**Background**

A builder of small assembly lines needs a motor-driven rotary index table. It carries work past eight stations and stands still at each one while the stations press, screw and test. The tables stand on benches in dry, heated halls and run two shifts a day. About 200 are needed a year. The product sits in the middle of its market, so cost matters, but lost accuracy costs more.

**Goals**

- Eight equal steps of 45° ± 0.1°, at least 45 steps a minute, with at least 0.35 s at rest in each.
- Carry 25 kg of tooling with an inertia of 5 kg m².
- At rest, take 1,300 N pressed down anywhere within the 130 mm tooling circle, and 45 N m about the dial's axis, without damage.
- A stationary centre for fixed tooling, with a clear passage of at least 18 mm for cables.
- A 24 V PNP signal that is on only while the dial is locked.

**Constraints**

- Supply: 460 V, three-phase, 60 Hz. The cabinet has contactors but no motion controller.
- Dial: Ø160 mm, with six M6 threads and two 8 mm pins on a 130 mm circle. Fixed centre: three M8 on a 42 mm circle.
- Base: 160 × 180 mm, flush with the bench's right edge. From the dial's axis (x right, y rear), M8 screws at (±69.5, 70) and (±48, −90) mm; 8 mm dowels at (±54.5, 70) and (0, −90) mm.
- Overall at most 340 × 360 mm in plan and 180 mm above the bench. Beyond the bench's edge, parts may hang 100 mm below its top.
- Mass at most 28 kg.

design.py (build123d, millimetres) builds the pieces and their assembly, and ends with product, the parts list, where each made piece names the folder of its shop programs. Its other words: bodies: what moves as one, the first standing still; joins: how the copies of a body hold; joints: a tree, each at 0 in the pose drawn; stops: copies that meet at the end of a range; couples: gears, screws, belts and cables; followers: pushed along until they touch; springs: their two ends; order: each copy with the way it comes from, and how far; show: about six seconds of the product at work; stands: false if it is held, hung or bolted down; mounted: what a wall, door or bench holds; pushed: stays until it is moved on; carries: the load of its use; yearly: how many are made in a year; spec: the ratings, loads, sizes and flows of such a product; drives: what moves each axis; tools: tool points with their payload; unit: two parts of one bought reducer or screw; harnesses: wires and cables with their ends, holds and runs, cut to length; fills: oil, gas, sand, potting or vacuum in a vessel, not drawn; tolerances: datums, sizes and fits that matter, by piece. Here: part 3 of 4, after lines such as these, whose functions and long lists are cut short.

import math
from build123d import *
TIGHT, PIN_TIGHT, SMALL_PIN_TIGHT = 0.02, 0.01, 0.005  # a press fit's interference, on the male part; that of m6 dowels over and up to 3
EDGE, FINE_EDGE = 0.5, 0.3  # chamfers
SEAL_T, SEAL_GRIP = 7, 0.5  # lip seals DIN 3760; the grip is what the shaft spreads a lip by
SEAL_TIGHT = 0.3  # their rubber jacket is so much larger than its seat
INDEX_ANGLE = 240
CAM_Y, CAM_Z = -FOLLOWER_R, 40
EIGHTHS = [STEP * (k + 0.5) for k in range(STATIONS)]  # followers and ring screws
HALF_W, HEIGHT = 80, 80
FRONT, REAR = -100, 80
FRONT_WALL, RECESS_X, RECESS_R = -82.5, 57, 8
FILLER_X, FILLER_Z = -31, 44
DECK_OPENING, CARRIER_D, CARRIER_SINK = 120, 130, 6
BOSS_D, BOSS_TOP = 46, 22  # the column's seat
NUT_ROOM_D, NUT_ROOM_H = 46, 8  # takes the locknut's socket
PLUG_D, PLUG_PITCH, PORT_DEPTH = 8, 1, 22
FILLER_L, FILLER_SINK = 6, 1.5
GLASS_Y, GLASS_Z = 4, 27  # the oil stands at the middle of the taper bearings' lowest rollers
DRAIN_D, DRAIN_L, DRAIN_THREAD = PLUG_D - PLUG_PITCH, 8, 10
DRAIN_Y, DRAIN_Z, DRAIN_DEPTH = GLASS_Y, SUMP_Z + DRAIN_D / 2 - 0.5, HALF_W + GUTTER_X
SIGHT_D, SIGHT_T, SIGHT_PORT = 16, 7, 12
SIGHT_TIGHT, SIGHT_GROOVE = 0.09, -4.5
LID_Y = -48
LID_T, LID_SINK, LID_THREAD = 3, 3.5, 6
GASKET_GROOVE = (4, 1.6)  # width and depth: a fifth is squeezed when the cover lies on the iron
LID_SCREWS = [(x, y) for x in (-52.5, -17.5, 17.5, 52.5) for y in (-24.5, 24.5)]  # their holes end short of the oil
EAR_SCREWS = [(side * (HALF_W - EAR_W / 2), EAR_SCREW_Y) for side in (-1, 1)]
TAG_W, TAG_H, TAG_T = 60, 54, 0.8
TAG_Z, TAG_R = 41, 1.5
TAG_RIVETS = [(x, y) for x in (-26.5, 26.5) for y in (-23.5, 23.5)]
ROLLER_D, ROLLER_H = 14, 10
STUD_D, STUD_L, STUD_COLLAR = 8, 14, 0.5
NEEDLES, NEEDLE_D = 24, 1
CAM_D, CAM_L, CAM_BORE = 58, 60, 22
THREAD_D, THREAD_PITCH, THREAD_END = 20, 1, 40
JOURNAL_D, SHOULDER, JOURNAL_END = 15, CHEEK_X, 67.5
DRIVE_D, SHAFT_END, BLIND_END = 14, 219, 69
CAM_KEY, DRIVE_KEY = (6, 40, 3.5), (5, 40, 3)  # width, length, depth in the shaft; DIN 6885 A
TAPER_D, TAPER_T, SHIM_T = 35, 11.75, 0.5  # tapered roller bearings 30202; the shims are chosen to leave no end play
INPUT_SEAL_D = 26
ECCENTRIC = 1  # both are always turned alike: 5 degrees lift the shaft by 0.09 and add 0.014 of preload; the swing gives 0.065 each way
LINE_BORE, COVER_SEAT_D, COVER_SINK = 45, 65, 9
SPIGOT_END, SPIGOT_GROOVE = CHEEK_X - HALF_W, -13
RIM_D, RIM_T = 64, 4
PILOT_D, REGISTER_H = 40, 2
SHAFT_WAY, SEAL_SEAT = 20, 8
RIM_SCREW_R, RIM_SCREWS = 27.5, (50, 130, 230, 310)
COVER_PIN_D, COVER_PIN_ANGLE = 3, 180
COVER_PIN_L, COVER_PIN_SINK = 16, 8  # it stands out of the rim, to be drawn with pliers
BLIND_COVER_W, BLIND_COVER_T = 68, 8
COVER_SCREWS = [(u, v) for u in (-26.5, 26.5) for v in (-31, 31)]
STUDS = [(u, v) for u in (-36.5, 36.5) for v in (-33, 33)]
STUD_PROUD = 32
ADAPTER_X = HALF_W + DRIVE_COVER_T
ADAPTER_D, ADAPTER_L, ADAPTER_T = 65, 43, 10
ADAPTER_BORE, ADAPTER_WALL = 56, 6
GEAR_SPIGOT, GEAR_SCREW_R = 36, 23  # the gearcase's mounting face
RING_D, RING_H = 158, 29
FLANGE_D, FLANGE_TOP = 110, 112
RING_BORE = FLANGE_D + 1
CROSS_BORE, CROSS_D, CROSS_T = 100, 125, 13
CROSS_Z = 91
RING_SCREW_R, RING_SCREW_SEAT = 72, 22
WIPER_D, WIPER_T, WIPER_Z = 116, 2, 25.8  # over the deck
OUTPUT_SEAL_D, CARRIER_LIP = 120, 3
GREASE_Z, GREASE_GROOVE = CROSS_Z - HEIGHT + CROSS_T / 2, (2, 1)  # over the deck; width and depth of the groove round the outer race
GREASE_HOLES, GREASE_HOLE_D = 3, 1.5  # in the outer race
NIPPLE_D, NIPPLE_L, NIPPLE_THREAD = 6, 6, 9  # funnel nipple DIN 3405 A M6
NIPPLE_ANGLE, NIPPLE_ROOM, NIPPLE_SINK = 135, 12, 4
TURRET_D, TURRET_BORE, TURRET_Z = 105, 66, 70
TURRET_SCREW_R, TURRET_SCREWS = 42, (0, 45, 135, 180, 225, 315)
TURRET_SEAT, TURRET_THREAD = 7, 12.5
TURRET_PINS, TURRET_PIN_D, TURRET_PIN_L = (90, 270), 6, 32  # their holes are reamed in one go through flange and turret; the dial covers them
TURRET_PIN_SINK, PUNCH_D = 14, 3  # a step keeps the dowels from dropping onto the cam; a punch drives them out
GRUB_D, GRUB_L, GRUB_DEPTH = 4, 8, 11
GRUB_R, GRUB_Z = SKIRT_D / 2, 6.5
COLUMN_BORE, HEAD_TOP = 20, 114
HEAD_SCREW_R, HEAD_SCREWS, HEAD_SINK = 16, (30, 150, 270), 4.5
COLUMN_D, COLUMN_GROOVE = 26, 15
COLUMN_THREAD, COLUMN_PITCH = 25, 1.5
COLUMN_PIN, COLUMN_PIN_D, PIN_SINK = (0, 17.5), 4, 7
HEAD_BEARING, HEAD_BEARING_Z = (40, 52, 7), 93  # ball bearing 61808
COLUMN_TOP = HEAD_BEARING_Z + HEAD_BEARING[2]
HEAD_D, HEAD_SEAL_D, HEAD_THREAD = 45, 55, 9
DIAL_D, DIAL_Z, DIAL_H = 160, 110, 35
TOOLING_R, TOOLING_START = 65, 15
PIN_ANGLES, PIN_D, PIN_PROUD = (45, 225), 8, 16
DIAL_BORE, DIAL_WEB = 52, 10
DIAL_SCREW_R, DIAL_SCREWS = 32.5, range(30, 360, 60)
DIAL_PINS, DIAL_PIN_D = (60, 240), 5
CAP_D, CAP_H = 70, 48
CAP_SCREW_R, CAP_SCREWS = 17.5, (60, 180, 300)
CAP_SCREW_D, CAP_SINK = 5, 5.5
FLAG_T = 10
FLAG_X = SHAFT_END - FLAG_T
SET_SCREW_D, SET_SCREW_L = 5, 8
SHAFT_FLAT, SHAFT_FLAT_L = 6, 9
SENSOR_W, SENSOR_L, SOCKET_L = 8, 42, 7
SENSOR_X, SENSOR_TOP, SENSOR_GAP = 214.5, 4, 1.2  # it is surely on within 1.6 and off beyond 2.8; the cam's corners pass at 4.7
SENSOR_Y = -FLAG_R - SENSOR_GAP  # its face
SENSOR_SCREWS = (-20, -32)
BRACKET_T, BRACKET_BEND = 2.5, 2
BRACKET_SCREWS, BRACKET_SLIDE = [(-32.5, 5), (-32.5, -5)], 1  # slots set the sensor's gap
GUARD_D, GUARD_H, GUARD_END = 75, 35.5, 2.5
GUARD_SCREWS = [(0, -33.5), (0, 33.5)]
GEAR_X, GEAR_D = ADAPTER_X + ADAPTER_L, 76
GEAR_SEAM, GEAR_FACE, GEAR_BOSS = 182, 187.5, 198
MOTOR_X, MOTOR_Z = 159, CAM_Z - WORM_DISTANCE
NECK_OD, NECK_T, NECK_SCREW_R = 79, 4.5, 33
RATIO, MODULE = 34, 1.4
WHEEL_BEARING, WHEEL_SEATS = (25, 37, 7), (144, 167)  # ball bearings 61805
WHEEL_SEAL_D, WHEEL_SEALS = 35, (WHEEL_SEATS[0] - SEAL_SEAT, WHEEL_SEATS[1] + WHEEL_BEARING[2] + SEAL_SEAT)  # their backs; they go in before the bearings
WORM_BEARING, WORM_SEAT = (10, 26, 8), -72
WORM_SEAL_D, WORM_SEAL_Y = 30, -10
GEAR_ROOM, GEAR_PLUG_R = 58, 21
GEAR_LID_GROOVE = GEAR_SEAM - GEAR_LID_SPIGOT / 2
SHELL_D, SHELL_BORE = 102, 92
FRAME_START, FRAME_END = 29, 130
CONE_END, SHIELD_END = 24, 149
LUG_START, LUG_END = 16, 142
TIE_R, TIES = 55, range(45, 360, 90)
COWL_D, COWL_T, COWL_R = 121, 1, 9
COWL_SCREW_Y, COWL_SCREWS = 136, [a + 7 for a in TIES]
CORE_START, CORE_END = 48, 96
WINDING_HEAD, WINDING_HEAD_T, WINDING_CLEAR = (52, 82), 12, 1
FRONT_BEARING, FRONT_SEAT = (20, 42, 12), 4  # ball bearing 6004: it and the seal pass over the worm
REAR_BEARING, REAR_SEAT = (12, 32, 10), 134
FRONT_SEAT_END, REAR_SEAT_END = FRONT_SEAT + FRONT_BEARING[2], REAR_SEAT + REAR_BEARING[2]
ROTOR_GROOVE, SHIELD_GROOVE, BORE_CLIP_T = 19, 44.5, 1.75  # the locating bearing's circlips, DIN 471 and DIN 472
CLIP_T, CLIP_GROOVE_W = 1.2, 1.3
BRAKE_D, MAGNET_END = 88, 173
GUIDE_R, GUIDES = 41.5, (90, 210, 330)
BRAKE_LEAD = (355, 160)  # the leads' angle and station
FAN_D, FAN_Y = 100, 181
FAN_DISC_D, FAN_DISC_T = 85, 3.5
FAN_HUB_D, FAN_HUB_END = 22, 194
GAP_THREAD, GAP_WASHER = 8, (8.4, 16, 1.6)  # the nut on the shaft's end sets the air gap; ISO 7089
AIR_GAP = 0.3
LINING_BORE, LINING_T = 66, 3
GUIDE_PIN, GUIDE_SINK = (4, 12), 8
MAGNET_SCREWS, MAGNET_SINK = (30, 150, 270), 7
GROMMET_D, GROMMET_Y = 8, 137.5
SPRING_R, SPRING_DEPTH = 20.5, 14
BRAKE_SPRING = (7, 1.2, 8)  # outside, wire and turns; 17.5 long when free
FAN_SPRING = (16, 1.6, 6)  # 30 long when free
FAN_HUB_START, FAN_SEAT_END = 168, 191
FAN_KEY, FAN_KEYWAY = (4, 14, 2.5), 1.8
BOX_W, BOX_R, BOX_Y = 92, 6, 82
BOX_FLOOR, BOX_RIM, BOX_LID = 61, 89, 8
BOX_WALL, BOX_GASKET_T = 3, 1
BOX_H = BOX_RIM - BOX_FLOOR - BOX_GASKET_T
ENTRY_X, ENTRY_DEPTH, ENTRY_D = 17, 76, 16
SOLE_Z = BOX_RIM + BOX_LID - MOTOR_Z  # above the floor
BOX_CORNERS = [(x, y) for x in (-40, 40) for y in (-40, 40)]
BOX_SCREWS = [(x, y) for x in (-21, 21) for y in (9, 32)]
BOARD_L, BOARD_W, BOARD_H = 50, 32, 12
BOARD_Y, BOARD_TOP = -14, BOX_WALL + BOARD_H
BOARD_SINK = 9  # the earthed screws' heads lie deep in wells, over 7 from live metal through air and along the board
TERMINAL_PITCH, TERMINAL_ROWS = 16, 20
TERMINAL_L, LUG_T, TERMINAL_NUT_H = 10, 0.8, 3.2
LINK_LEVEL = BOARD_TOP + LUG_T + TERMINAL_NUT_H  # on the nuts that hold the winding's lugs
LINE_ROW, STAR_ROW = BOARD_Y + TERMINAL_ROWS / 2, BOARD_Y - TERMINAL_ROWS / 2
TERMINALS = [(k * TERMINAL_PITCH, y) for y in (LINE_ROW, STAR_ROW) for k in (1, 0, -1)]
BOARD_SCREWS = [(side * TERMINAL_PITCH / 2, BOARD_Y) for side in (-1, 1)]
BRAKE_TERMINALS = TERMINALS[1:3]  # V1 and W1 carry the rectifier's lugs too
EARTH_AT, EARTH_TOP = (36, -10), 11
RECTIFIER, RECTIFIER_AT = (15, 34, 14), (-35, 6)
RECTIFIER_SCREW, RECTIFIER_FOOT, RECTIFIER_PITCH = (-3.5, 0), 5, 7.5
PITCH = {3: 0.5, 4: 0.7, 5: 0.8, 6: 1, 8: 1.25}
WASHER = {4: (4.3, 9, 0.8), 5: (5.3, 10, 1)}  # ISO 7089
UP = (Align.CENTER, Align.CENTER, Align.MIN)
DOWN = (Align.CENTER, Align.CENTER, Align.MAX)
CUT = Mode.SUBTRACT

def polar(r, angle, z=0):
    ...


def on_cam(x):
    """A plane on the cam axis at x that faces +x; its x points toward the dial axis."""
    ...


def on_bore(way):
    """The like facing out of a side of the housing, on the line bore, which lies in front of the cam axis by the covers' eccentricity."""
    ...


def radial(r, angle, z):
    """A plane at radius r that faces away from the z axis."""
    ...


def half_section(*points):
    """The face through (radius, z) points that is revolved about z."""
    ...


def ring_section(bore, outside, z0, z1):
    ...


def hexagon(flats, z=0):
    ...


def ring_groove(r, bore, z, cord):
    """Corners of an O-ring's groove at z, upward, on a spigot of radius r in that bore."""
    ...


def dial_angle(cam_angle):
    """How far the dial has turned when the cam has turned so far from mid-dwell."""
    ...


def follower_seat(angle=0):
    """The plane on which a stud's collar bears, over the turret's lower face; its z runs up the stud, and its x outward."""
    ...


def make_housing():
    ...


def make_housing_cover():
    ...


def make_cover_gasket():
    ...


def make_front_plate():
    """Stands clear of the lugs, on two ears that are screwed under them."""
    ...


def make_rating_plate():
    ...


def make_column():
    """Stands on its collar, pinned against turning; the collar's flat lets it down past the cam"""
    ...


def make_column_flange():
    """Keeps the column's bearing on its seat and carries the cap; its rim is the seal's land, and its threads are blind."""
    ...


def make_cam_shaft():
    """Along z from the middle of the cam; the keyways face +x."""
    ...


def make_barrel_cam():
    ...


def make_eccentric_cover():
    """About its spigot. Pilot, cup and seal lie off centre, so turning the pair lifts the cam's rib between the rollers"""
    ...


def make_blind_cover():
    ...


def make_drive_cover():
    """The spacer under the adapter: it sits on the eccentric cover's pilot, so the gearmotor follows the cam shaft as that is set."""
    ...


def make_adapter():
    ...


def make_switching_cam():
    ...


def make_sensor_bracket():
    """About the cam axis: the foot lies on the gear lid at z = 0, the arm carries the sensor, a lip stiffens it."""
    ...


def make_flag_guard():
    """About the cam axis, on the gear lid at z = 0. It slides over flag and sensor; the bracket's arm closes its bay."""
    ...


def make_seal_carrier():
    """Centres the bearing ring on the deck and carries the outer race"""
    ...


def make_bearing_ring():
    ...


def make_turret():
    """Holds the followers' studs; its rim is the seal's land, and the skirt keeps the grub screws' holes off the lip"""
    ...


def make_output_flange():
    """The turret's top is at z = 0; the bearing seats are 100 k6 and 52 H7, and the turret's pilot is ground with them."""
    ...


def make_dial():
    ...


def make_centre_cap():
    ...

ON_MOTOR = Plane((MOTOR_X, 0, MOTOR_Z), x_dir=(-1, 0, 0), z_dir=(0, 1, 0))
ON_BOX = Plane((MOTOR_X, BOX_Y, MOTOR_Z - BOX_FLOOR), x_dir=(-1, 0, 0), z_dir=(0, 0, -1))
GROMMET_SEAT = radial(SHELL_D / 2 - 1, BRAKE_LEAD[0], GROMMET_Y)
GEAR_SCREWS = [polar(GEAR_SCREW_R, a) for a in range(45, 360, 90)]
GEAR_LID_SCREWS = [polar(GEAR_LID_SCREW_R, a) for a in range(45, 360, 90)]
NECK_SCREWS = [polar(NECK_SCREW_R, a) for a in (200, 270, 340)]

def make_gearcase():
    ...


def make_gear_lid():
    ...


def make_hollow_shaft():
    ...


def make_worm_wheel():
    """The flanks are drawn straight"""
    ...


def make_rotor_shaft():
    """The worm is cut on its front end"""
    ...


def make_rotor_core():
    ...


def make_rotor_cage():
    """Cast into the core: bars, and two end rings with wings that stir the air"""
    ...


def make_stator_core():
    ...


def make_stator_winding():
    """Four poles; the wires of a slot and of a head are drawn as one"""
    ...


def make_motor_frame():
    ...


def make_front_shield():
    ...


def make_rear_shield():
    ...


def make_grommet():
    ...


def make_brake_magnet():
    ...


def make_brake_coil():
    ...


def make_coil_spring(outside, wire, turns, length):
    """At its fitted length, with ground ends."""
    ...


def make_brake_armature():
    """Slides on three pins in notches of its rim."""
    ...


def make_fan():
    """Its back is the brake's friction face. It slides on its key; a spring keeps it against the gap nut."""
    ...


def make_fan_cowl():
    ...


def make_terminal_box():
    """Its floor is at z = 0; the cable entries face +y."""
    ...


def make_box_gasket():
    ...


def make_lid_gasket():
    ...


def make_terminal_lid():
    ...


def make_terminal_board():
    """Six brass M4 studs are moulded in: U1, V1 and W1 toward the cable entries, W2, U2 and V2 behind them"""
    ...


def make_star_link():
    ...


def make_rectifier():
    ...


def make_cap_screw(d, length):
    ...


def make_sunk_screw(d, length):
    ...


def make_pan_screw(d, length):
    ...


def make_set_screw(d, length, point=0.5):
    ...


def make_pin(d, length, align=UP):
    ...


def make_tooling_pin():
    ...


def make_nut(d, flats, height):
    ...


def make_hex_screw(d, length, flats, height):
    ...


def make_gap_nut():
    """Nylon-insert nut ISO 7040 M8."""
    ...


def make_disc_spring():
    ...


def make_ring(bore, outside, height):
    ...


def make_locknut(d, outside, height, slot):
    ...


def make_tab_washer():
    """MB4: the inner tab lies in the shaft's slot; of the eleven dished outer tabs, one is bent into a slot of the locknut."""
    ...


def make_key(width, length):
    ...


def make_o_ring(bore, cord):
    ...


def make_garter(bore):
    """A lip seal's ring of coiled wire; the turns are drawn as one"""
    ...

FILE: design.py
def make_lip_seal(bore, outside, height):
    """With its lip free; the open side, toward the oil, is at z = 0. The steel ring in its rubber jacket is left out"""
    r, wall = bore / 2, outside / 2 - 1.4
    with BuildPart() as seal:
        section = half_section(
            (wall, 0), (outside / 2, 0), (outside / 2, height), (r + 0.8, height), (r + 0.8, 3.6), (r - SEAL_GRIP, 1.9), (r - SEAL_GRIP, 1.6), (r + 0.4, 0.8),
            (r + 1.7, 0.8), (r + 1.7, height - 1.5), (wall, height - 1.5),
        )
        revolve(section, Axis.Z)
        add(make_garter(bore), mode=CUT)
    return seal.part


def make_sealing_cap(outside, height):
    """The open side is at z = 0."""
    with BuildPart() as cap:
        Cylinder(outside / 2, height, align=UP)
        Cylinder(outside / 2 - 1.4, height - 1.5, align=UP, mode=CUT)
    return cap.part


def make_wiper():
    """Keeps chips out of the output bearing and its grease in; with its lip free."""
    lip, heel, back = FLANGE_D / 2 - 0.35, RING_BORE / 2, WIPER_D / 2
    with BuildPart() as wiper:
        revolve(half_section((heel + 0.5, 0), (back, 0), (back, WIPER_T), (lip, WIPER_T), (lip, WIPER_T - 0.5)), Axis.Z)
    return wiper.part


def make_ball_bearing(bore, outside, width):
    """The inner ring and the outer ring; the balls are one with the inner ring, without cage or shields"""
    pitch, ball = (bore + outside) / 4, 0.14 * (outside - bore)
    with BuildPart() as inner:
        revolve(ring_section(bore, 2 * pitch - 1.2 * ball, 0, width), Axis.Z)
        with Locations((0, 0, width / 2)):
            Torus(pitch, 0.85 * ball, mode=CUT)
            with PolarLocations(pitch, min(round(2 * pitch / ball), 16), 10):
                Sphere(ball)
    with BuildPart() as outer:
        revolve(ring_section(2 * pitch + 1.2 * ball, outside, 0, width), Axis.Z)
        with Locations((0, 0, width / 2)):
            Torus(pitch, ball + 0.02, mode=CUT)
    return inner.part, outer.part


def make_taper_bearing():
    """The cone, its back at z = 0, and the cup; the rollers are one with the cone, without their cage"""
    apex, lean, half = 62, 12.5, 2  # where the rollers' axes meet, their lean, and half a roller's angle

    def track(angle, z, off=0):
        return ((apex - z) * math.tan(math.radians(angle)) + off, z)

    with BuildPart() as cone:
        revolve(half_section((JOURNAL_D / 2, 0), (12.5, 0), (12.5, 1.6), track(lean - half, 1.4, 0.15), track(lean - half, 11, 0.15), (JOURNAL_D / 2, 11)), Axis.Z)
        with Locations((0, 0, apex)), PolarLocations(0, 14, 10), Locations(Rot(0, -lean, 0) * Pos(0, 0, -61)):
            Cone(61 * math.tan(math.radians(half)), 53.5 * math.tan(math.radians(half)), 7.5, align=UP)
    with BuildPart() as cup:
        revolve(half_section(track(lean + half, TAPER_T - 10, 0.02), (TAPER_D / 2, TAPER_T - 10), (TAPER_D / 2, TAPER_T), track(lean + half, TAPER_T, 0.02)), Axis.Z)
    return cone.part, cup.part


def make_crossed_bearing():
    """The inner ring and the outer ring; the rollers lean each way in turn, and are one with the inner ring"""
    middle, pitch, roller, pairs = CROSS_T / 2, (CROSS_BORE + CROSS_D) / 4, 5, 24

    def race(back, side, play):
        vee, lip = roller / math.sqrt(2) + play, pitch + side * EDGE
        return half_section(
            (back, 0), (lip, 0), (lip, middle - vee + EDGE), (pitch + side * vee, middle), (lip, middle + vee - EDGE), (lip, CROSS_T), (back, CROSS_T)
        )

    with BuildPart() as inner:
        revolve(race(CROSS_BORE / 2, -1, -0.1), Axis.Z)
        for lean in (45, -45):
            with Locations((0, 0, middle)), PolarLocations(pitch, pairs, 2 * lean / pairs):
                Cylinder(roller / 2, roller - 0.4, rotation=(0, lean, 0))
    with BuildPart() as outer:
        revolve(race(CROSS_D / 2, 1, 0.03), Axis.Z)
        with Locations(*[radial(pitch, NIPPLE_ANGLE + 360 / GREASE_HOLES * k, middle) for k in range(GREASE_HOLES)]):
            Cylinder(GREASE_HOLE_D / 2, CROSS_T, align=UP, mode=CUT)
    return inner.part, outer.part


def make_follower_stud():
    """The collar bears on the turret at z = 0; the notch for the grub screw faces +x. The needles are one with the stud"""
    under, shank, race = -STUD_COLLAR - ROLLER_H, (STUD_D + TIGHT) / 2, STUD_D / 2
    with BuildPart() as stud:
        section = half_section(
            (0, under), (5.5, under), (5.5, under + 1), (race, under + 1), (race, -STUD_COLLAR - 1), (5.5, -STUD_COLLAR - 1), (5.5, 0),
            (shank, 0), (shank, STUD_L - EDGE), (shank - EDGE, STUD_L), (0, STUD_L),
        )
        revolve(section, Axis.Z)
        with Locations((0, 0, under + 1)), PolarLocations(race + NEEDLE_D / 2 - 0.03, NEEDLES):
            Cylinder(NEEDLE_D / 2, ROLLER_H - 2, align=UP)
        with Locations(follower_seat().location.inverse()), Locations(radial(GRUB_R - GRUB_L, 0, GRUB_Z)):
            Cone(0.5, 3, 2.5, align=UP, mode=CUT)
    return stud.part


def make_follower_roller():
    r, race = ROLLER_D / 2, STUD_D / 2 + NEEDLE_D
    with BuildPart() as roller:
        section = half_section(
            (5.55, 0), (r - 0.3, 0), (r, 0.3), (r, ROLLER_H), (5.55, ROLLER_H), (5.55, ROLLER_H - 1.05), (race, ROLLER_H - 1.05), (race, 1.05), (5.55, 1.05),
        )
        revolve(section, Axis.Z)
    return roller.part


def make_filler_plug():
    with BuildPart() as plug:
        Cylinder(PLUG_D / 2, FILLER_L, align=DOWN)
        Cylinder(6.5, FILLER_SINK, align=UP)
        extrude(hexagon(11, FILLER_SINK), 8, dir=(0, 0, 1))
    return plug.part


def make_drain_plug():
    with BuildPart() as plug:
        Cylinder(PLUG_D / 2, DRAIN_L, align=DOWN)
        extrude(hexagon(4), 4, dir=(0, 0, -1), mode=CUT)
    return plug.part


def make_grease_nipple():
    """Its ball and spring are left out"""
    with BuildPart() as nipple:
        add(make_hex_screw(NIPPLE_D, NIPPLE_L, 7, 3))
        with Locations((0, 0, 3)):
            CounterSinkHole(1, 2.5, counter_sink_angle=120)
    return nipple.part


def make_sight_glass():
    r, window = (SIGHT_D + SIGHT_TIGHT) / 2, 5.5
    with BuildPart() as glass:
        section = half_section(
            (0, -3), (window, -3), (window, -SIGHT_T), (r - EDGE, -SIGHT_T), (r, 1 - SIGHT_T), *ring_groove(r, SIGHT_D, SIGHT_GROOVE, 1.5),
            (r, 0), (window, 0), (window, -1), (0, -1),
        )
        revolve(section, Axis.Z)
    return glass.part


def make_circlip(groove):
    eye = -groove / 2 - 1.3
    with BuildPart() as clip:
        with BuildSketch():
            with Locations((0, 0.4)):
                Circle(groove / 2 + 1.7)
            with Locations((-2.6, eye), (2.6, eye)):
                Circle(1.8)
                Circle(0.85, mode=CUT)
            Circle(groove / 2, mode=CUT)
            Rectangle(1.5, groove, align=(Align.CENTER, Align.MAX), mode=CUT)
        extrude(amount=CLIP_T)
    return clip.part


def make_bore_circlip(groove):
    eye = 4 - groove / 2
    with BuildPart() as clip:
        with BuildSketch():
            Circle(groove / 2)
            with Locations((0, -0.6)):
                Circle(groove / 2 - 2.8, mode=CUT)
            Rectangle(7, groove, align=(Align.CENTER, Align.MAX), mode=CUT)
            with Locations((-5, eye), (5, eye)):
                Circle(2.3)
                Circle(1.25, mode=CUT)
        extrude(amount=BORE_CLIP_T)
    return clip.part


def make_drive_rivet():
    """The three ridges that make it tight in a drilled hole are left off"""
    with BuildPart() as rivet:
        revolve(half_section((0, -5), (1, -5), (1, 0), (1.9, 0), (1.5, 0.8), (0.7, 1.2), (0, 1.2)), Axis.Z)
    return rivet.part


def make_gland():
    with BuildPart() as gland:
        revolve(half_section((0, -8), (8, -8), (8, 0), (7.6, 0), (7.6, 5.5), (10.6, 5.5), (10.6, 19), (10, 21), (7.6, 25), (0, 25)), Axis.Z)
        extrude(hexagon(19), 3.5, dir=(0, 0, 1))
        Hole(3.25)
    return gland.part


def make_entry_plug():
    with BuildPart() as plug:
        Cylinder(8, 6, align=DOWN)
        Cylinder(10, 4, align=UP)
        extrude(hexagon(8, 1), 3, dir=(0, 0, 1), mode=CUT)
    return plug.part


def make_sensor():
    """Top at z = 0, active face at the top of the +y side, M8 connector below."""
    with BuildPart() as sensor:
        Box(SENSOR_W, SENSOR_W, SENSOR_L, align=DOWN)
        chamfer(sensor.edges(), EDGE)
        with Locations((0, 0, -SENSOR_L)):
            Cylinder(3.4, SOCKET_L, align=DOWN)
            with Locations((0, 0, -SOCKET_L)):
                Hole(2.6, 6)
                with PolarLocations(1.5, 3):
                    Cylinder(0.5, 6, align=UP)
        with Locations(Plane.XZ.offset(-SENSOR_W / 2)), Locations(*[(0, z - SENSOR_TOP) for z in SENSOR_SCREWS]):
            Hole(1.5, SENSOR_W - 1)  # M3
    return sensor.part


# ---------------------------------------------------------------- assembly

if __name__ == "__main__":
    FLIP = Rot(180, 0, 0)
    shaft, motor, box = on_cam(0).location, ON_MOTOR.location, ON_BOX.location
    ends = [shaft, shaft * FLIP]
    drive_cover, blind_cover = on_cam(HALF_W).location, on_bore(-1).location
    eccentrics = [on_bore(way).location for way in (1, -1)]
    lid = Pos(0, LID_Y, LID_SINK) * FLIP
    tag = Location((0, REAR, TAG_Z), (-90, 0, 0))
    glass = Location((-HALF_W, GLASS_Y, GLASS_Z), (0, -90, 0))
    followers = [Pos(0, 0, TURRET_Z) * follower_seat(a).location for a in EIGHTHS]
    entries = [box * Location((side * ENTRY_X, BOX_W / 2, ENTRY_DEPTH - BOX_FLOOR), (-90, 0, 0)) for side in (1, -1)]
    input_seat, output_seat, column_seat = Pos(ECCENTRIC, 0, REGISTER_H - SEAL_SEAT), Pos(0, 0, CROSS_Z - CARRIER_LIP - SEAL_T), Pos(0, 0, FLANGE_TOP - SEAL_T)
    wheel_seats = [shaft * Pos(0, 0, WHEEL_SEALS[0] + SEAL_T) * FLIP, shaft * Pos(0, 0, WHEEL_SEALS[1] - SEAL_T)]
    sensor = Pos(SENSOR_X, CAM_Y + SENSOR_Y - SENSOR_W / 2, CAM_Z)

    cross_inner, cross_outer = make_crossed_bearing()
    head_inner, head_outer = make_ball_bearing(*HEAD_BEARING)
    wheel_inner, wheel_outer = make_ball_bearing(*WHEEL_BEARING)
    nose_inner, nose_outer = make_ball_bearing(*WORM_BEARING)

    front_inner, front_outer = make_ball_bearing(*FRONT_BEARING)
    rear_inner, rear_outer = make_ball_bearing(*REAR_BEARING)
    (cone, cup), shim, eccentric_cover = make_taper_bearing(), make_ring(28, TAPER_D - 0.2, SHIM_T), make_eccentric_cover()
    locknut, tab_washer, cover_ring = make_locknut(THREAD_D, 32, 6, 4), make_tab_washer(), make_o_ring(LINE_BORE - 3, 2)
    follower_stud, roller, grub = make_follower_stud(), make_follower_roller(), make_set_screw(GRUB_D, GRUB_L, 1.5)
    stud, stud_nut, stud_washer = make_pin(5, 40, DOWN), make_nut(5, 8, 4.7), make_ring(*WASHER[5])
    sunk_4x8, sunk_4x12, sunk_5x16, sunk_6x20 = (make_sunk_screw(*size) for size in ((4, 8), (4, 12), (5, 16), (6, 20)))
    cap_4x12, cap_5x12, cap_5x16, cap_5x30, cap_5x50, cap_6x25 = (make_cap_screw(*size) for size in ((4, 12), (5, 12), (5, 16), (5, 30), (5, 50), (6, 25)))
    cap_4x16, cap_4x25, cap_4x40, tie_bolt = (make_cap_screw(4, length) for length in (16, 25, 40, 120))
    pan_3x8, pan_4x8, hex_4x8, washer_4 = make_pan_screw(3, 8), make_pan_screw(4, 8), make_hex_screw(4, 8, 7, 2.8), make_ring(*WASHER[4])
    cover_pin = make_pin(COVER_PIN_D + SMALL_PIN_TIGHT, COVER_PIN_L)
    dial_pin, turret_pin = (make_pin(d + PIN_TIGHT, length) for d, length in ((DIAL_PIN_D, 16), (TURRET_PIN_D, TURRET_PIN_L)))
    tooling_pin, rivet, terminal_nut = make_tooling_pin(), make_drive_rivet(), make_nut(4, 7, TERMINAL_NUT_H)
    wheel_seal, wheel_garter, pipe_plug = make_lip_seal(WHEEL_BEARING[0], WHEEL_SEAL_D, SEAL_T), make_garter(WHEEL_BEARING[0]), make_drain_plug()
    brake_spring, guide_pin = make_coil_spring(*BRAKE_SPRING, SPRING_DEPTH + AIR_GAP), make_pin(GUIDE_PIN[0] + PIN_TIGHT, GUIDE_PIN[1])

    assembly = Compound(children=[
        Location() * make_housing(),  # Housing-1
        lid * Pos(0, 0, -GASKET_GROOVE[1]) * make_cover_gasket(),  # Cover gasket-1
        lid * make_housing_cover(),  # Housing cover-1
        *[lid * Pos(x, y, LID_T) * sunk_4x8 for x, y in LID_SCREWS],  # Housing cover screw
        Location() * make_front_plate(),  # Front plate-1
        *[Pos(x, y) * FLIP * sunk_6x20 for x, y in EAR_SCREWS],  # Front plate screw
        tag * make_rating_plate(),  # Rating plate-1
        *[tag * Pos(x, y, TAG_T) * rivet for x, y in TAG_RIVETS],  # Drive rivet
        Location((FILLER_X, FRONT_WALL + FILLER_SINK, FILLER_Z), (90, 0, 30)) * make_filler_plug(),  # Filler plug-1
        Location((-HALF_W, DRAIN_Y, DRAIN_Z), (0, -90, 0)) * pipe_plug,  # Drain plug-1
        glass * make_sight_glass(),  # Sight glass-1
        glass * Pos(0, 0, SIGHT_GROOVE) * make_o_ring(13.5, 1.5),  # Sight glass O-ring-1
        Location() * make_column(),  # Column-1
        Pos(0, 0, COLUMN_GROOVE) * make_o_ring(23.5, 1.5),  # Column O-ring-1
        Pos(0, 0, NUT_ROOM_H) * FLIP * make_locknut(COLUMN_THREAD, 38, 7, 5),  # Column nut-1
        Pos(*COLUMN_PIN, BOSS_TOP - PIN_SINK) * make_pin(COLUMN_PIN_D + PIN_TIGHT, 12),  # Column pin-1
        Pos(0, 0, COLUMN_TOP) * make_column_flange(),  # Column flange-1
        *[Pos(polar(HEAD_SCREW_R, a, HEAD_TOP - HEAD_SINK)) * cap_4x16 for a in HEAD_SCREWS],  # Column flange screw
        Pos(0, 0, HEAD_TOP) * make_centre_cap(),  # Centre cap-1
        *[Pos(polar(CAP_SCREW_R, a, HEAD_TOP + CAP_H - CAP_SINK)) * cap_5x50 for a in CAP_SCREWS],  # Cap screw

        shaft * make_cam_shaft(),  # Cam shaft-1
        shaft * make_barrel_cam(),  # Barrel cam-1
        shaft * radial(CAM_BORE / 2 - CAM_KEY[2], 0, 0).location * make_key(*CAM_KEY[:2]),  # Cam key-1
        shaft * radial(DRIVE_D / 2 - DRIVE_KEY[2], 0, MOTOR_X).location * make_key(*DRIVE_KEY[:2]),  # Drive key-1
        *[end * Pos(0, 0, CAM_L / 2) * tab_washer for end in ends],  # Tab washer
        *[end * Pos(0, 0, CAM_L / 2 + 1) * locknut for end in ends],  # Cam locknut
        *[end * Pos(0, 0, SHOULDER) * cone for end in ends],  # Taper bearing cone
        *[end * Pos(0, 0, SHOULDER) * cup for end in ends],  # Taper bearing cup
        *[end * Pos(0, 0, SHOULDER + TAPER_T) * shim for end in ends],  # Shim
        *[side * eccentric_cover for side in eccentrics],  # Eccentric cover
        *[side * Pos(0, 0, SPIGOT_GROOVE) * cover_ring for side in eccentrics],  # Cover O-ring
        *[side * Pos(polar(RIM_SCREW_R, a, RIM_T - COVER_SINK)) * cap_4x12 for side in eccentrics for a in RIM_SCREWS],  # Eccentric cover screw
        *[side * Pos(polar(RIM_SCREW_R, COVER_PIN_ANGLE, -COVER_SINK - COVER_PIN_SINK)) * cover_pin for side in eccentrics],  # Cover pin
        eccentrics[0] * input_seat * make_lip_seal(DRIVE_D, INPUT_SEAL_D + SEAL_TIGHT, SEAL_T),  # Input seal-1
        eccentrics[0] * input_seat * make_garter(DRIVE_D),  # Input seal garter-1
        eccentrics[1] * input_seat * make_sealing_cap(INPUT_SEAL_D + SEAL_TIGHT, SEAL_T),  # Sealing cap-1
        drive_cover * make_drive_cover(),  # Drive cover-1
        blind_cover * make_blind_cover(),  # Blind cover-1
        *[blind_cover * Pos(u, v, BLIND_COVER_T) * sunk_5x16 for u, v in COVER_SCREWS],  # Blind cover screw

        Pos(0, 0, HEIGHT - CARRIER_SINK) * make_seal_carrier(),  # Seal carrier-1
        Pos(0, 0, HEIGHT - CARRIER_SINK / 2) * make_o_ring(127.5, 1.5),  # Carrier O-ring-1
        output_seat * make_lip_seal(TURRET_D, OUTPUT_SEAL_D + SEAL_TIGHT, SEAL_T),  # Output seal-1
        output_seat * make_garter(TURRET_D),  # Output seal garter-1
        Pos(0, 0, TURRET_Z) * make_turret(),  # Turret-1
        *[place * follower_stud for place in followers],  # Follower stud
        *[place * Pos(0, 0, -STUD_COLLAR - ROLLER_H) * roller for place in followers],  # Follower roller
        *[radial(GRUB_R, a, TURRET_Z + GRUB_Z).location * grub for a in EIGHTHS],  # Grub screw
        *[Pos(polar(TURRET_SCREW_R, a, TURRET_Z + TURRET_SEAT)) * FLIP * cap_6x25 for a in TURRET_SCREWS],  # Turret screw
        *[Pos(polar(TURRET_SCREW_R, a, CROSS_Z - TURRET_PIN_SINK)) * turret_pin for a in TURRET_PINS],  # Turret pin
        Pos(0, 0, CROSS_Z) * cross_inner,  # Output bearing inner-1
        Pos(0, 0, CROSS_Z) * cross_outer,  # Output bearing outer-1
        Pos(0, 0, CROSS_Z) * make_output_flange(),  # Output flange-1
        Pos(0, 0, HEIGHT) * make_bearing_ring(),  # Bearing ring-1
        Pos(0, 0, HEIGHT + WIPER_Z) * make_wiper(),  # Wiper-1
        radial(RING_D / 2 - NIPPLE_SINK, NIPPLE_ANGLE, HEIGHT + GREASE_Z).location * make_grease_nipple(),  # Grease nipple-1
        *[Pos(polar(RING_SCREW_R, a, HEIGHT + RING_SCREW_SEAT)) * cap_5x30 for a in EIGHTHS],  # Ring screw
        Pos(0, 0, HEAD_BEARING_Z) * head_inner,  # Column bearing inner-1
        Pos(0, 0, HEAD_BEARING_Z) * head_outer,  # Column bearing outer-1
        column_seat * make_lip_seal(HEAD_D, HEAD_SEAL_D + SEAL_TIGHT, SEAL_T),  # Column seal-1
        column_seat * make_garter(HEAD_D),  # Column seal garter-1
        Pos(0, 0, DIAL_Z) * make_dial(),  # Dial-1
        *[Pos(polar(DIAL_SCREW_R, a, DIAL_Z + DIAL_WEB)) * cap_5x16 for a in DIAL_SCREWS],  # Dial screw
        *[Pos(polar(DIAL_SCREW_R, a, FLANGE_TOP - 8)) * dial_pin for a in DIAL_PINS],  # Dial pin
        *[Pos(polar(TOOLING_R, a, DIAL_Z + DIAL_H - PIN_PROUD)) * tooling_pin for a in PIN_ANGLES],  # Tooling pin

        shaft * Pos(0, 0, ADAPTER_X) * make_adapter(),  # Adapter-1
        *[shaft * Pos(u, v, HALF_W + STUD_PROUD) * stud for u, v in STUDS],  # Adapter stud
        *[shaft * Pos(u, v, ADAPTER_X + ADAPTER_T) * stud_washer for u, v in STUDS],  # Adapter washer
        *[shaft * Pos(u, v, ADAPTER_X + ADAPTER_T + WASHER[5][2]) * stud_nut for u, v in STUDS],  # Adapter nut
        *[shaft * Pos(u, v, GEAR_X - ADAPTER_WALL) * FLIP * cap_5x16 for u, v, _ in GEAR_SCREWS],  # Adapter screw
        shaft * Pos(0, 0, FLAG_X) * make_switching_cam(),  # Switching cam-1
        shaft * radial(SHAFT_FLAT + SET_SCREW_L, 0, FLAG_X + FLAG_T / 2).location * make_set_screw(SET_SCREW_D, SET_SCREW_L),  # Set screw-1
        shaft * Pos(0, 0, GEAR_FACE) * make_sensor_bracket(),  # Sensor bracket-1
        *[shaft * Pos(u, v, GEAR_FACE + BRACKET_T) * washer_4 for u, v in BRACKET_SCREWS],  # Bracket washer
        *[shaft * Pos(u, v, GEAR_FACE + BRACKET_T + WASHER[4][2]) * pan_4x8 for u, v in BRACKET_SCREWS],  # Bracket screw
        sensor * Pos(0, 0, SENSOR_TOP) * make_sensor(),  # Sensor-1
        *[sensor * Location((0, SENSOR_W / 2 + BRACKET_T, z), (-90, 0, 0)) * pan_3x8 for z in SENSOR_SCREWS],  # Sensor screw
        shaft * Pos(0, 0, GEAR_FACE) * make_flag_guard(),  # Flag guard-1
        *[shaft * Pos(u, v, GEAR_FACE + GUARD_H) * cap_4x40 for u, v in GUARD_SCREWS],  # Guard screw

        shaft * make_gearcase(),  # Gearcase-1
        shaft * make_gear_lid(),  # Gear lid-1
        *[shaft * Pos(at) * Pos(0, 0, GEAR_FACE) * sunk_4x12 for at in GEAR_LID_SCREWS],  # Gear lid screw
        shaft * Pos(0, 0, GEAR_LID_GROOVE) * make_o_ring(55.5, 1.5),  # Gear lid O-ring-1
        motor * radial(GEAR_PLUG_R, 270, CAM_Y).location * pipe_plug,  # Gear oil plug-1
        shaft * make_hollow_shaft(),  # Hollow shaft-1
        shaft * make_worm_wheel(),  # Worm wheel-1
        *[shaft * Pos(0, 0, x) * wheel_inner for x in WHEEL_SEATS],  # Wheel bearing inner
        *[shaft * Pos(0, 0, x) * wheel_outer for x in WHEEL_SEATS],  # Wheel bearing outer
        *[seat * wheel_seal for seat in wheel_seats],  # Wheel seal
        *[seat * wheel_garter for seat in wheel_seats],  # Wheel seal garter
        motor * make_rotor_shaft(),  # Rotor shaft-1
        motor * make_rotor_core(),  # Rotor core-1
        motor * make_rotor_cage(),  # Rotor cage-1
        motor * Pos(0, 0, WORM_SEAT) * nose_inner,  # Worm bearing inner-1
        motor * Pos(0, 0, WORM_SEAT) * nose_outer,  # Worm bearing outer-1
        motor * Pos(0, 0, WORM_SEAL_Y) * make_lip_seal(FRONT_BEARING[0], WORM_SEAL_D, SEAL_T),  # Worm seal-1
        motor * Pos(0, 0, WORM_SEAL_Y) * make_garter(FRONT_BEARING[0]),  # Worm seal garter-1
        motor * Pos(0, 0, FRONT_SEAT) * front_inner,  # Front bearing inner-1
        motor * Pos(0, 0, FRONT_SEAT) * front_outer,  # Front bearing outer-1
        motor * Pos(0, 0, FRONT_SEAT - CLIP_T) * make_circlip(ROTOR_GROOVE),  # Rotor circlip-1
        motor * Pos(0, 0, FRONT_SEAT_END) * make_bore_circlip(SHIELD_GROOVE),  # Shield circlip-1
        motor * Pos(0, 0, REAR_SEAT) * rear_inner,  # Rear bearing inner-1
        motor * Pos(0, 0, REAR_SEAT) * rear_outer,  # Rear bearing outer-1
        motor * Pos(0, 0, REAR_SEAT_END) * make_disc_spring(),  # Preload washer-1
        motor * make_front_shield(),  # Front shield-1
        *[motor * Pos(at) * Pos(0, 0, -NECK_T) * FLIP * cap_5x12 for at in NECK_SCREWS],  # Neck screw
        motor * make_motor_frame(),  # Motor frame-1
        motor * make_stator_core(),  # Stator core-1
        motor * make_stator_winding(),  # Stator winding-1
        motor * make_rear_shield(),  # Rear shield-1
        *[motor * Pos(polar(TIE_R, a, LUG_END)) * tie_bolt for a in TIES],  # Tie bolt
        motor * GROMMET_SEAT.location * make_grommet(),  # Lead grommet-1
        motor * make_brake_magnet(),  # Brake magnet-1
        *[motor * Pos(polar(SPRING_R, a, MAGNET_END - MAGNET_SINK)) * cap_4x25 for a in MAGNET_SCREWS],  # Magnet screw
        motor * make_brake_coil(),  # Brake coil-1
        *[motor * Pos(polar(SPRING_R, a, MAGNET_END - SPRING_DEPTH)) * brake_spring for a in GUIDES],  # Brake spring
        *[motor * Pos(polar(GUIDE_R, a, MAGNET_END - GUIDE_SINK)) * guide_pin for a in GUIDES],  # Guide pin
        motor * make_brake_armature(),  # Brake armature-1
        motor * Pos(0, 0, FAN_Y - LINING_T) * make_ring(LINING_BORE, FAN_DISC_D, LINING_T),  # Brake lining-1
        motor * make_fan(),  # Fan-1
        motor * radial(REAR_BEARING[0] / 2 - FAN_KEY[2], 0, FAN_Y).location * make_key(*FAN_KEY[:2]),  # Rotor key-1
        motor * Pos(0, 0, REAR_SEAT_END) * make_coil_spring(*FAN_SPRING, FAN_HUB_START - REAR_SEAT_END),  # Hub spring-1
        motor * Pos(0, 0, FAN_HUB_END) * make_ring(*GAP_WASHER),  # Gap washer-1
        motor * Pos(0, 0, FAN_HUB_END + GAP_WASHER[2]) * make_gap_nut(),  # Gap nut-1
        motor * make_fan_cowl(),  # Fan cowl-1
        *[motor * radial(COWL_D / 2, a, COWL_SCREW_Y).location * washer_4 for a in COWL_SCREWS],  # Cowl washer
        *[motor * radial(COWL_D / 2 + WASHER[4][2], a, COWL_SCREW_Y).location * hex_4x8 for a in COWL_SCREWS],  # Cowl screw
        box * make_terminal_box(),  # Terminal box-1
        box * Pos(0, 0, -BOX_GASKET_T) * make_box_gasket(),  # Box gasket-1
        *[box * Pos(x, y, BOX_WALL) * cap_4x12 for x, y in BOX_SCREWS],  # Box screw
        box * Pos(0, 0, BOX_WALL) * make_terminal_board(),  # Terminal board-1
        *[box * Pos(x, y, BOARD_TOP - BOARD_SINK) * cap_4x16 for x, y in BOARD_SCREWS],  # Board screw
        box * Pos(0, STAR_ROW, LINK_LEVEL) * make_star_link(),  # Star link-1
        *[box * Pos(x, y, BOARD_TOP + LUG_T) * terminal_nut for x, y in TERMINALS],  # Winding nut
        *[box * Pos(*at, LINK_LEVEL + LUG_T * (1 + (at in BRAKE_TERMINALS))) * terminal_nut for at in TERMINALS],  # Terminal nut
        box * Pos(*EARTH_AT, EARTH_TOP + LUG_T) * make_ring(4.3, 8, 0.5),  # Earth lock washer-1
        box * Pos(*EARTH_AT, EARTH_TOP + LUG_T + 0.5) * pan_4x8,  # Earth screw-1
        box * Pos(*RECTIFIER_AT, BOX_WALL) * make_rectifier(),  # Brake rectifier-1
        box * Pos(*RECTIFIER_AT, BOX_WALL) * Pos(*RECTIFIER_SCREW, RECTIFIER_FOOT) * make_cap_screw(3, 8),  # Rectifier screw-1
        box * Pos(0, 0, BOX_H) * make_lid_gasket(),  # Lid gasket-1
        box * Pos(0, 0, BOX_RIM - BOX_FLOOR) * make_terminal_lid(),  # Terminal lid-1
        *[box * Pos(x, y, BOX_RIM - BOX_FLOOR + BOX_LID - 4) * cap_4x12 for x, y in BOX_CORNERS],  # Terminal lid screw
        entries[0] * make_gland(),  # Cable gland-1
        entries[1] * make_entry_plug(),  # Entry plug-1
    ])
    assembly.locate(Pos(0, 0, SOLE_Z))


# ---------------------------------------------------------------- product


def copies(name, count=1):
    return [f"{name}-{k + 1}" for k in range(count)]


def made(folder, material, finish, *threads):
    return {"folder": folder, "material": material, "finish": finish} | ({"threads": list(threads)} if threads else {})


def lip_seal(name, bore, outside):
    bought = {"bought": f"radial shaft seal {bore} x {outside} x {SEAL_T}"}
    return {name: bought | NBR, f"{name} garter": bought | {"material": "spring steel", "finish": "steel"}}


def thread(d, start, way, length, male=False, pitch=None):
    end = Vector(start) + Vector(way) * length
    return {"male": male, "d": d, "pitch": pitch or PITCH[d], "from": list(Vector(start)), "to": list(end)}


def step(put, way=None, travel=40):
    put = [put] if isinstance(put, str) else put
    return {"put": put} | ({"from": list(way), "travel": travel} if way else {})


def in_motor(r, angle, y):
    """A point about the motor axis, in the product's frame."""
    return list(ON_MOTOR.from_local_coords(polar(r, angle, y)) + Vector(0, 0, SOLE_Z))


def from_motor(angle):
    """The way out from the motor axis at that angle."""
    return list(Vector(in_motor(1, angle, 0)) - Vector(in_motor(0, angle, 0)))


def index_cycle(turn):
    """The brake lifts, the cam turns once from mid-dwell to mid-dwell and steps the dial by its track's law, and the brake closes."""
    stride = INDEX_ANGLE // 10
    angles = range(360 * turn + stride, 360 * (turn + 1) + 1, stride)
    return [
        {"move": {"brake": AIR_GAP}, "seconds": 0.1},
        *[{"move": {"cam": a, "dial": dial_angle(a)}, "seconds": stride * RATIO / MOTOR_RPM / 6, "steady": True} for a in angles],
        {"move": {"brake": 0}, "seconds": 0.2},
    ]


def in_box(x, y, z):
    """A point of the terminal box, in the product's frame."""
    return list(ON_BOX.from_local_coords((x, y, z)) + Vector(0, 0, SOLE_Z))


def lug(on, at, out):
    """A ring lug at that point of the terminal box."""
    return {"on": on, "by": "ring M4", "at": in_box(*at), "out": out, "row": BELOW}


TOP, BELOW, RIGHT, LEFT, BACK, FORE = (0, 0, 1), (0, 0, -1), (1, 0, 0), (-1, 0, 0), (0, 1, 0), (0, -1, 0)
GEARMOTOR = "three-phase gear motor 460 V 120 W 60 Hz with brake and worm gearbox 34:1"
MOTOR_PAINT, YELLOW_ZINC = "#7c8e99 paint", "#b8b084 zinc steel"
MOTOR_WATTS, MOTOR_RPM, GEAR_EFFICIENCY = 120, 1700, 0.6  # speed and efficiency are estimated
CAM_TORQUE = round(MOTOR_WATTS / (MOTOR_RPM * math.pi / 30) * RATIO * GEAR_EFFICIENCY, 1)
MAGNET_PULL = 250  # newtons across the open gap, against 170 of the springs; estimated

# The gearmotor's parts: copies, material, finish, grams each
MOTOR_PARTS = {
    "Gearcase": (1, "aluminium A380", MOTOR_PAINT, 405),
    "Gear lid": (1, "aluminium A380", MOTOR_PAINT, 110),
    "Gear lid O-ring": (1, "rubber NBR", "black rubber", 0.4),
    "Gear oil plug": (1, "steel", "zinc steel", 3),
    "Hollow shaft": (1, "steel", "steel", 210),
    "Worm wheel": (1, "bronze CuSn12", "bronze", 92),
    "Wheel bearing inner": (2, "steel", "steel", 8),
    "Wheel bearing outer": (2, "steel", "steel", 14),
    "Wheel seal": (2, "rubber NBR", "black rubber", 5),
    "Wheel seal garter": (2, "spring steel", "steel", 0.4),
    "Rotor shaft": (1, "steel", "steel", 415),
    "Rotor core": (1, "electrical steel M400-50A", "steel", 525),
    "Rotor cage": (1, "aluminium", "aluminium", 75),
    "Worm bearing inner": (1, "steel", "steel", 6),
    "Worm bearing outer": (1, "steel", "steel", 13),
    "Worm seal": (1, "rubber NBR", "black rubber", 4),
    "Worm seal garter": (1, "spring steel", "steel", 0.3),
    "Front bearing inner": (1, "steel", "steel", 25),
    "Front bearing outer": (1, "steel", "steel", 44),
    "Rear bearing inner": (1, "steel", "steel", 12),
    "Rear bearing outer": (1, "steel", "steel", 25),
    "Front shield": (1, "aluminium A380", MOTOR_PAINT, 240),
    "Motor frame": (1, "aluminium A380", MOTOR_PAINT, 705),
    "Stator core": (1, "electrical steel M400-50A", "steel", 1210),
    "Stator winding": (1, "copper", "copper", 620),
    "Rear shield": (1, "aluminium A380", MOTOR_PAINT, 245),
    "Shield circlip": (1, "spring steel", "blackened steel", 5.5),
    "Preload washer": (1, "spring steel", "blackened steel", 1.5),
    "Lead grommet": (1, "rubber NBR", "black rubber", 0.3),
    "Brake magnet": (1, "steel", YELLOW_ZINC, 705),
    "Magnet screw": (3, "steel", "zinc steel", 3.5),
    "Guide pin": (3, "steel", "steel", 1),
    "Brake coil": (1, "copper", "copper", 180),
    "Brake spring": (3, "spring steel", "steel", 1),
    "Brake armature": (1, "steel", "zinc steel", 200),
    "Brake lining": (1, "bakelite", "#6b4a35 plastic", 11),
    "Fan": (1, "aluminium A380", "aluminium", 100),
    "Hub spring": (1, "spring steel", "steel", 4),
    "Gap washer": (1, "steel", "zinc steel", 2),
    "Gap nut": (1, "steel", "zinc steel", 6),
    "Rotor key": (1, "steel", "steel", 2),
    "Rotor circlip": (1, "spring steel", "blackened steel", 1.3),
    "Terminal box": (1, "aluminium A380", MOTOR_PAINT, 145),
    "Box gasket": (1, "rubber NBR", "black rubber", 4),
    "Lid gasket": (1, "rubber NBR", "black rubber", 1.5),
    "Box screw": (4, "steel", "zinc steel", 2),
    "Terminal board": (1, "bakelite", "#d8d2c0 plastic", 32),
    "Board screw": (2, "steel", "zinc steel", 2.5),
    "Rectifier screw": (1, "steel", "zinc steel", 1),
    "Brake rectifier": (1, "PBT-GF30 V0", "black plastic", 15),
}
MOTOR_THREADS = {
    "Gearcase": [thread(5, polar(GEAR_SCREW_R, a, GEAR_X), TOP, 12) for a in TIES] + [thread(4, (x, y, GEAR_SEAM), BELOW, 10) for x, y, _ in GEAR_LID_SCREWS],
    "Front shield": [thread(5, at, TOP, 12) for at in NECK_SCREWS] + [thread(4, polar(TIE_R, a, FRAME_START), BELOW, FRAME_START - LUG_START) for a in TIES],
    "Rear shield": [thread(4, polar(COWL_D / 2 - COWL_T, a, COWL_SCREW_Y), polar(-1, a), 8) for a in COWL_SCREWS],
    "Gear lid": [thread(4, (u, v, GEAR_FACE), BELOW, GEAR_FACE - GEAR_SEAM) for u, v in BRACKET_SCREWS + GUARD_SCREWS],
    "Terminal board": [thread(4, (x, y, BOARD_H), TOP, TERMINAL_L, male=True) for x, y in TERMINALS],
    "Terminal box": [
        *[thread(4, (x, y, BOX_H), BELOW, 12) for x, y in BOX_CORNERS],
        thread(4, (*EARTH_AT, EARTH_TOP), BELOW, 8.5),
        *[thread(ENTRY_D, (x, BOX_W / 2, ENTRY_DEPTH - BOX_FLOOR), FORE, BOX_WALL, pitch=1.5) for x in (ENTRY_X, -ENTRY_X)],
    ],
}
FOLLOWER = {"bought": "needle cam follower 14 x 10, plain stud 8 x 14, in sets matched within 0.003", "material": "bearing steel 100Cr6", "finish": "steel"}
TAPER = {"bought": "tapered roller bearing 30202, 15 x 35 x 11.75", "material": "bearing steel 100Cr6", "finish": "steel"}
CROSSED = {"bought": "crossed roller bearing SX011820, 100 x 125 x 13, greased", "material": "bearing steel 100Cr6", "finish": "steel"}
THIN = {"bought": "ball bearing 61808-2Z, 40 x 52 x 7, greased for life", "material": "bearing steel 100Cr6", "finish": "steel"}
NBR = {"material": "rubber NBR", "finish": "black rubber"}
STEEL = {"material": "steel", "finish": "steel"}

# Supply: 3 x 460 V, 60 Hz, 0.4 A, from the fuses, contactor and overload switch in the user's cabinet, where the stop button acts.
# Motor: U1, V1 and W1 on the terminal board, the other three ends linked in star, earth on its own screw; cable 4 x 0.75 through the M16 gland.
# Brake: 205 V DC, 0.1 A, from the half-wave rectifier across V and W; it closes when the motor is cut off.
# Sensor: 24 V DC, 15 mA, PNP, to the user's controller; cable 3 x 0.14 from its M8 connector.
# Each stud has a winding's lug under its first nut; the supply's and the rectifier's lugs and the star link lie between that and the second.
PHASES = (("U", TERMINAL_PITCH, "brown"), ("V", 0, "black"), ("W", -TERMINAL_PITCH, "grey"))

WINDING_R, WINDING_END = sum(WINDING_HEAD) / 4, CORE_END + WINDING_CLEAR + WINDING_HEAD_T
ENTRY_LEVEL = ENTRY_DEPTH - BOX_FLOOR
RECTIFIER_TERMINALS = [in_box(RECTIFIER_AT[0] + 2, RECTIFIER_AT[1] + RECTIFIER_PITCH * (k - 1.5), BOX_WALL + RECTIFIER[2]) for k in range(4)]
SENSOR_SOCKET = [SENSOR_X, CAM_Y + SENSOR_Y - SENSOR_W / 2, SOLE_Z + CAM_Z + SENSOR_TOP - SENSOR_L - SOCKET_L]
# By the stud: mark, net, colour, the angle at which it leaves the winding, free length, and its way in the box
WINDING_LEADS = (
    ("U1", "U", "brown", 276, 70, [(4, 34, -8), (9, 26, 6)]),
    ("V1", "V", "black", 268, 65, [(-1, 34, -8), (-1, 26, 6)]),
    ("W1", "W", "grey", 260, 70, [(-6, 34, -8), (-10, 25, 6)]),
    ("W2", "STAR", "white", 281, 135, [(7, 35, -8), (12, 26, 5), (27, 14, 5), (28, -30, 8), (23, -39, 14)]),
    ("U2", "STAR", "white", 286, 160, [(10, 36, -8), (13, 28, 7), (29, 16, 5), (29, -32, 5), (20, -39, 7), (6, -40, 13)]),
    ("V2", "STAR", "white", 254, 135, [(-10, 35, -8), (-13, 26, 5), (-26, 14, 5), (-26, -12, 5), (-28, -30, 8), (-23, -39, 14)]),
)
# By the stud: the way its lug points, its terminal on the rectifier, free length, and its way in the box
RECTIFIER_LEADS = (
    (polar(1, -60), 1, 58, [(-16, BOARD_Y - 1, 23), (-36, -12, 28), (-37, -2, 30)]),
    (polar(1, -40), 0, 30, [(-31, -17, 22), (-35, -14, 25), (-34, -8, 27)]),
)
HARNESSES = [
    *[
        {
            "name": f"Winding lead {mark}",
            "after": "Cable gland-1",
            "ends": {
                "stator": {"on": "Stator winding-1", "by": "lead", "at": in_motor(WINDING_R, angle, WINDING_END), "out": BACK},
                "stud": lug("Terminal board-1", (x, y, BOARD_TOP), BACK if y == LINE_ROW else FORE),
            },
            "runs": [["stator", length, *[in_box(*point) for point in way], "stud"]],
            "wires": [[net, "stator.1", "stud.1", f"AWG22 {colour} PTFE 600 V", 0.4]],
        }
        for (x, y), (mark, net, colour, angle, length, way) in zip(TERMINALS, WINDING_LEADS)
    ],
    *[
        {
            "name": f"Rectifier lead {net}",
            "after": "Earth lock washer-1",
            "ends": {
                "stud": lug("Terminal board-1", (x, LINE_ROW, LINK_LEVEL + LUG_T), out),
                "rectifier": {"on": "Brake rectifier-1", "by": "ferrule", "at": RECTIFIER_TERMINALS[terminal], "out": BELOW},
            },
            "runs": [["stud", length, *[in_box(*point) for point in way], "rectifier"]],
            "wires": [[net, "stud.1", "rectifier.1", f"AWG22 {colour} PTFE 600 V", 0.1]],
        }
        for (net, x, colour), (out, terminal, length, way) in zip(PHASES[1:], RECTIFIER_LEADS)
    ],
    {
        "name": "Brake leads",
        "after": "Cable gland-1",
        "ends": {
            "coil": {"on": "Brake coil-1", "by": "lead", "at": in_motor(BRAKE_D / 2 + 0.5, *BRAKE_LEAD), "out": from_motor(BRAKE_LEAD[0]), "row": from_motor(BRAKE_LEAD[0] + 90), "pitch": 2},
            "rectifier": {"on": "Brake rectifier-1", "by": "ferrule", "at": RECTIFIER_TERMINALS[2], "out": BELOW, "pins": dict(zip("12", RECTIFIER_TERMINALS[2:]))},
        },
        "holds": {"grommet": {"by": "Lead grommet-1", "at": in_motor(SHELL_BORE / 2, BRAKE_LEAD[0], GROMMET_Y), "along": from_motor(BRAKE_LEAD[0] + 180)}},
        "runs": [[
            "coil", 36, in_motor(56, BRAKE_LEAD[0], SHIELD_END), "grommet",
            148, in_motor(33, 320, 125), in_box(6, 33, -14), in_box(-8, 28, 14), in_box(-22, 20, 29), "rectifier",
        ]],
        "wires": [["BRAKE+", "coil.1", "rectifier.1", "AWG22 red PTFE 600 V", 0.1], ["BRAKE-", "coil.2", "rectifier.2", "AWG22 blue PTFE 600 V", 0.1]],
    },
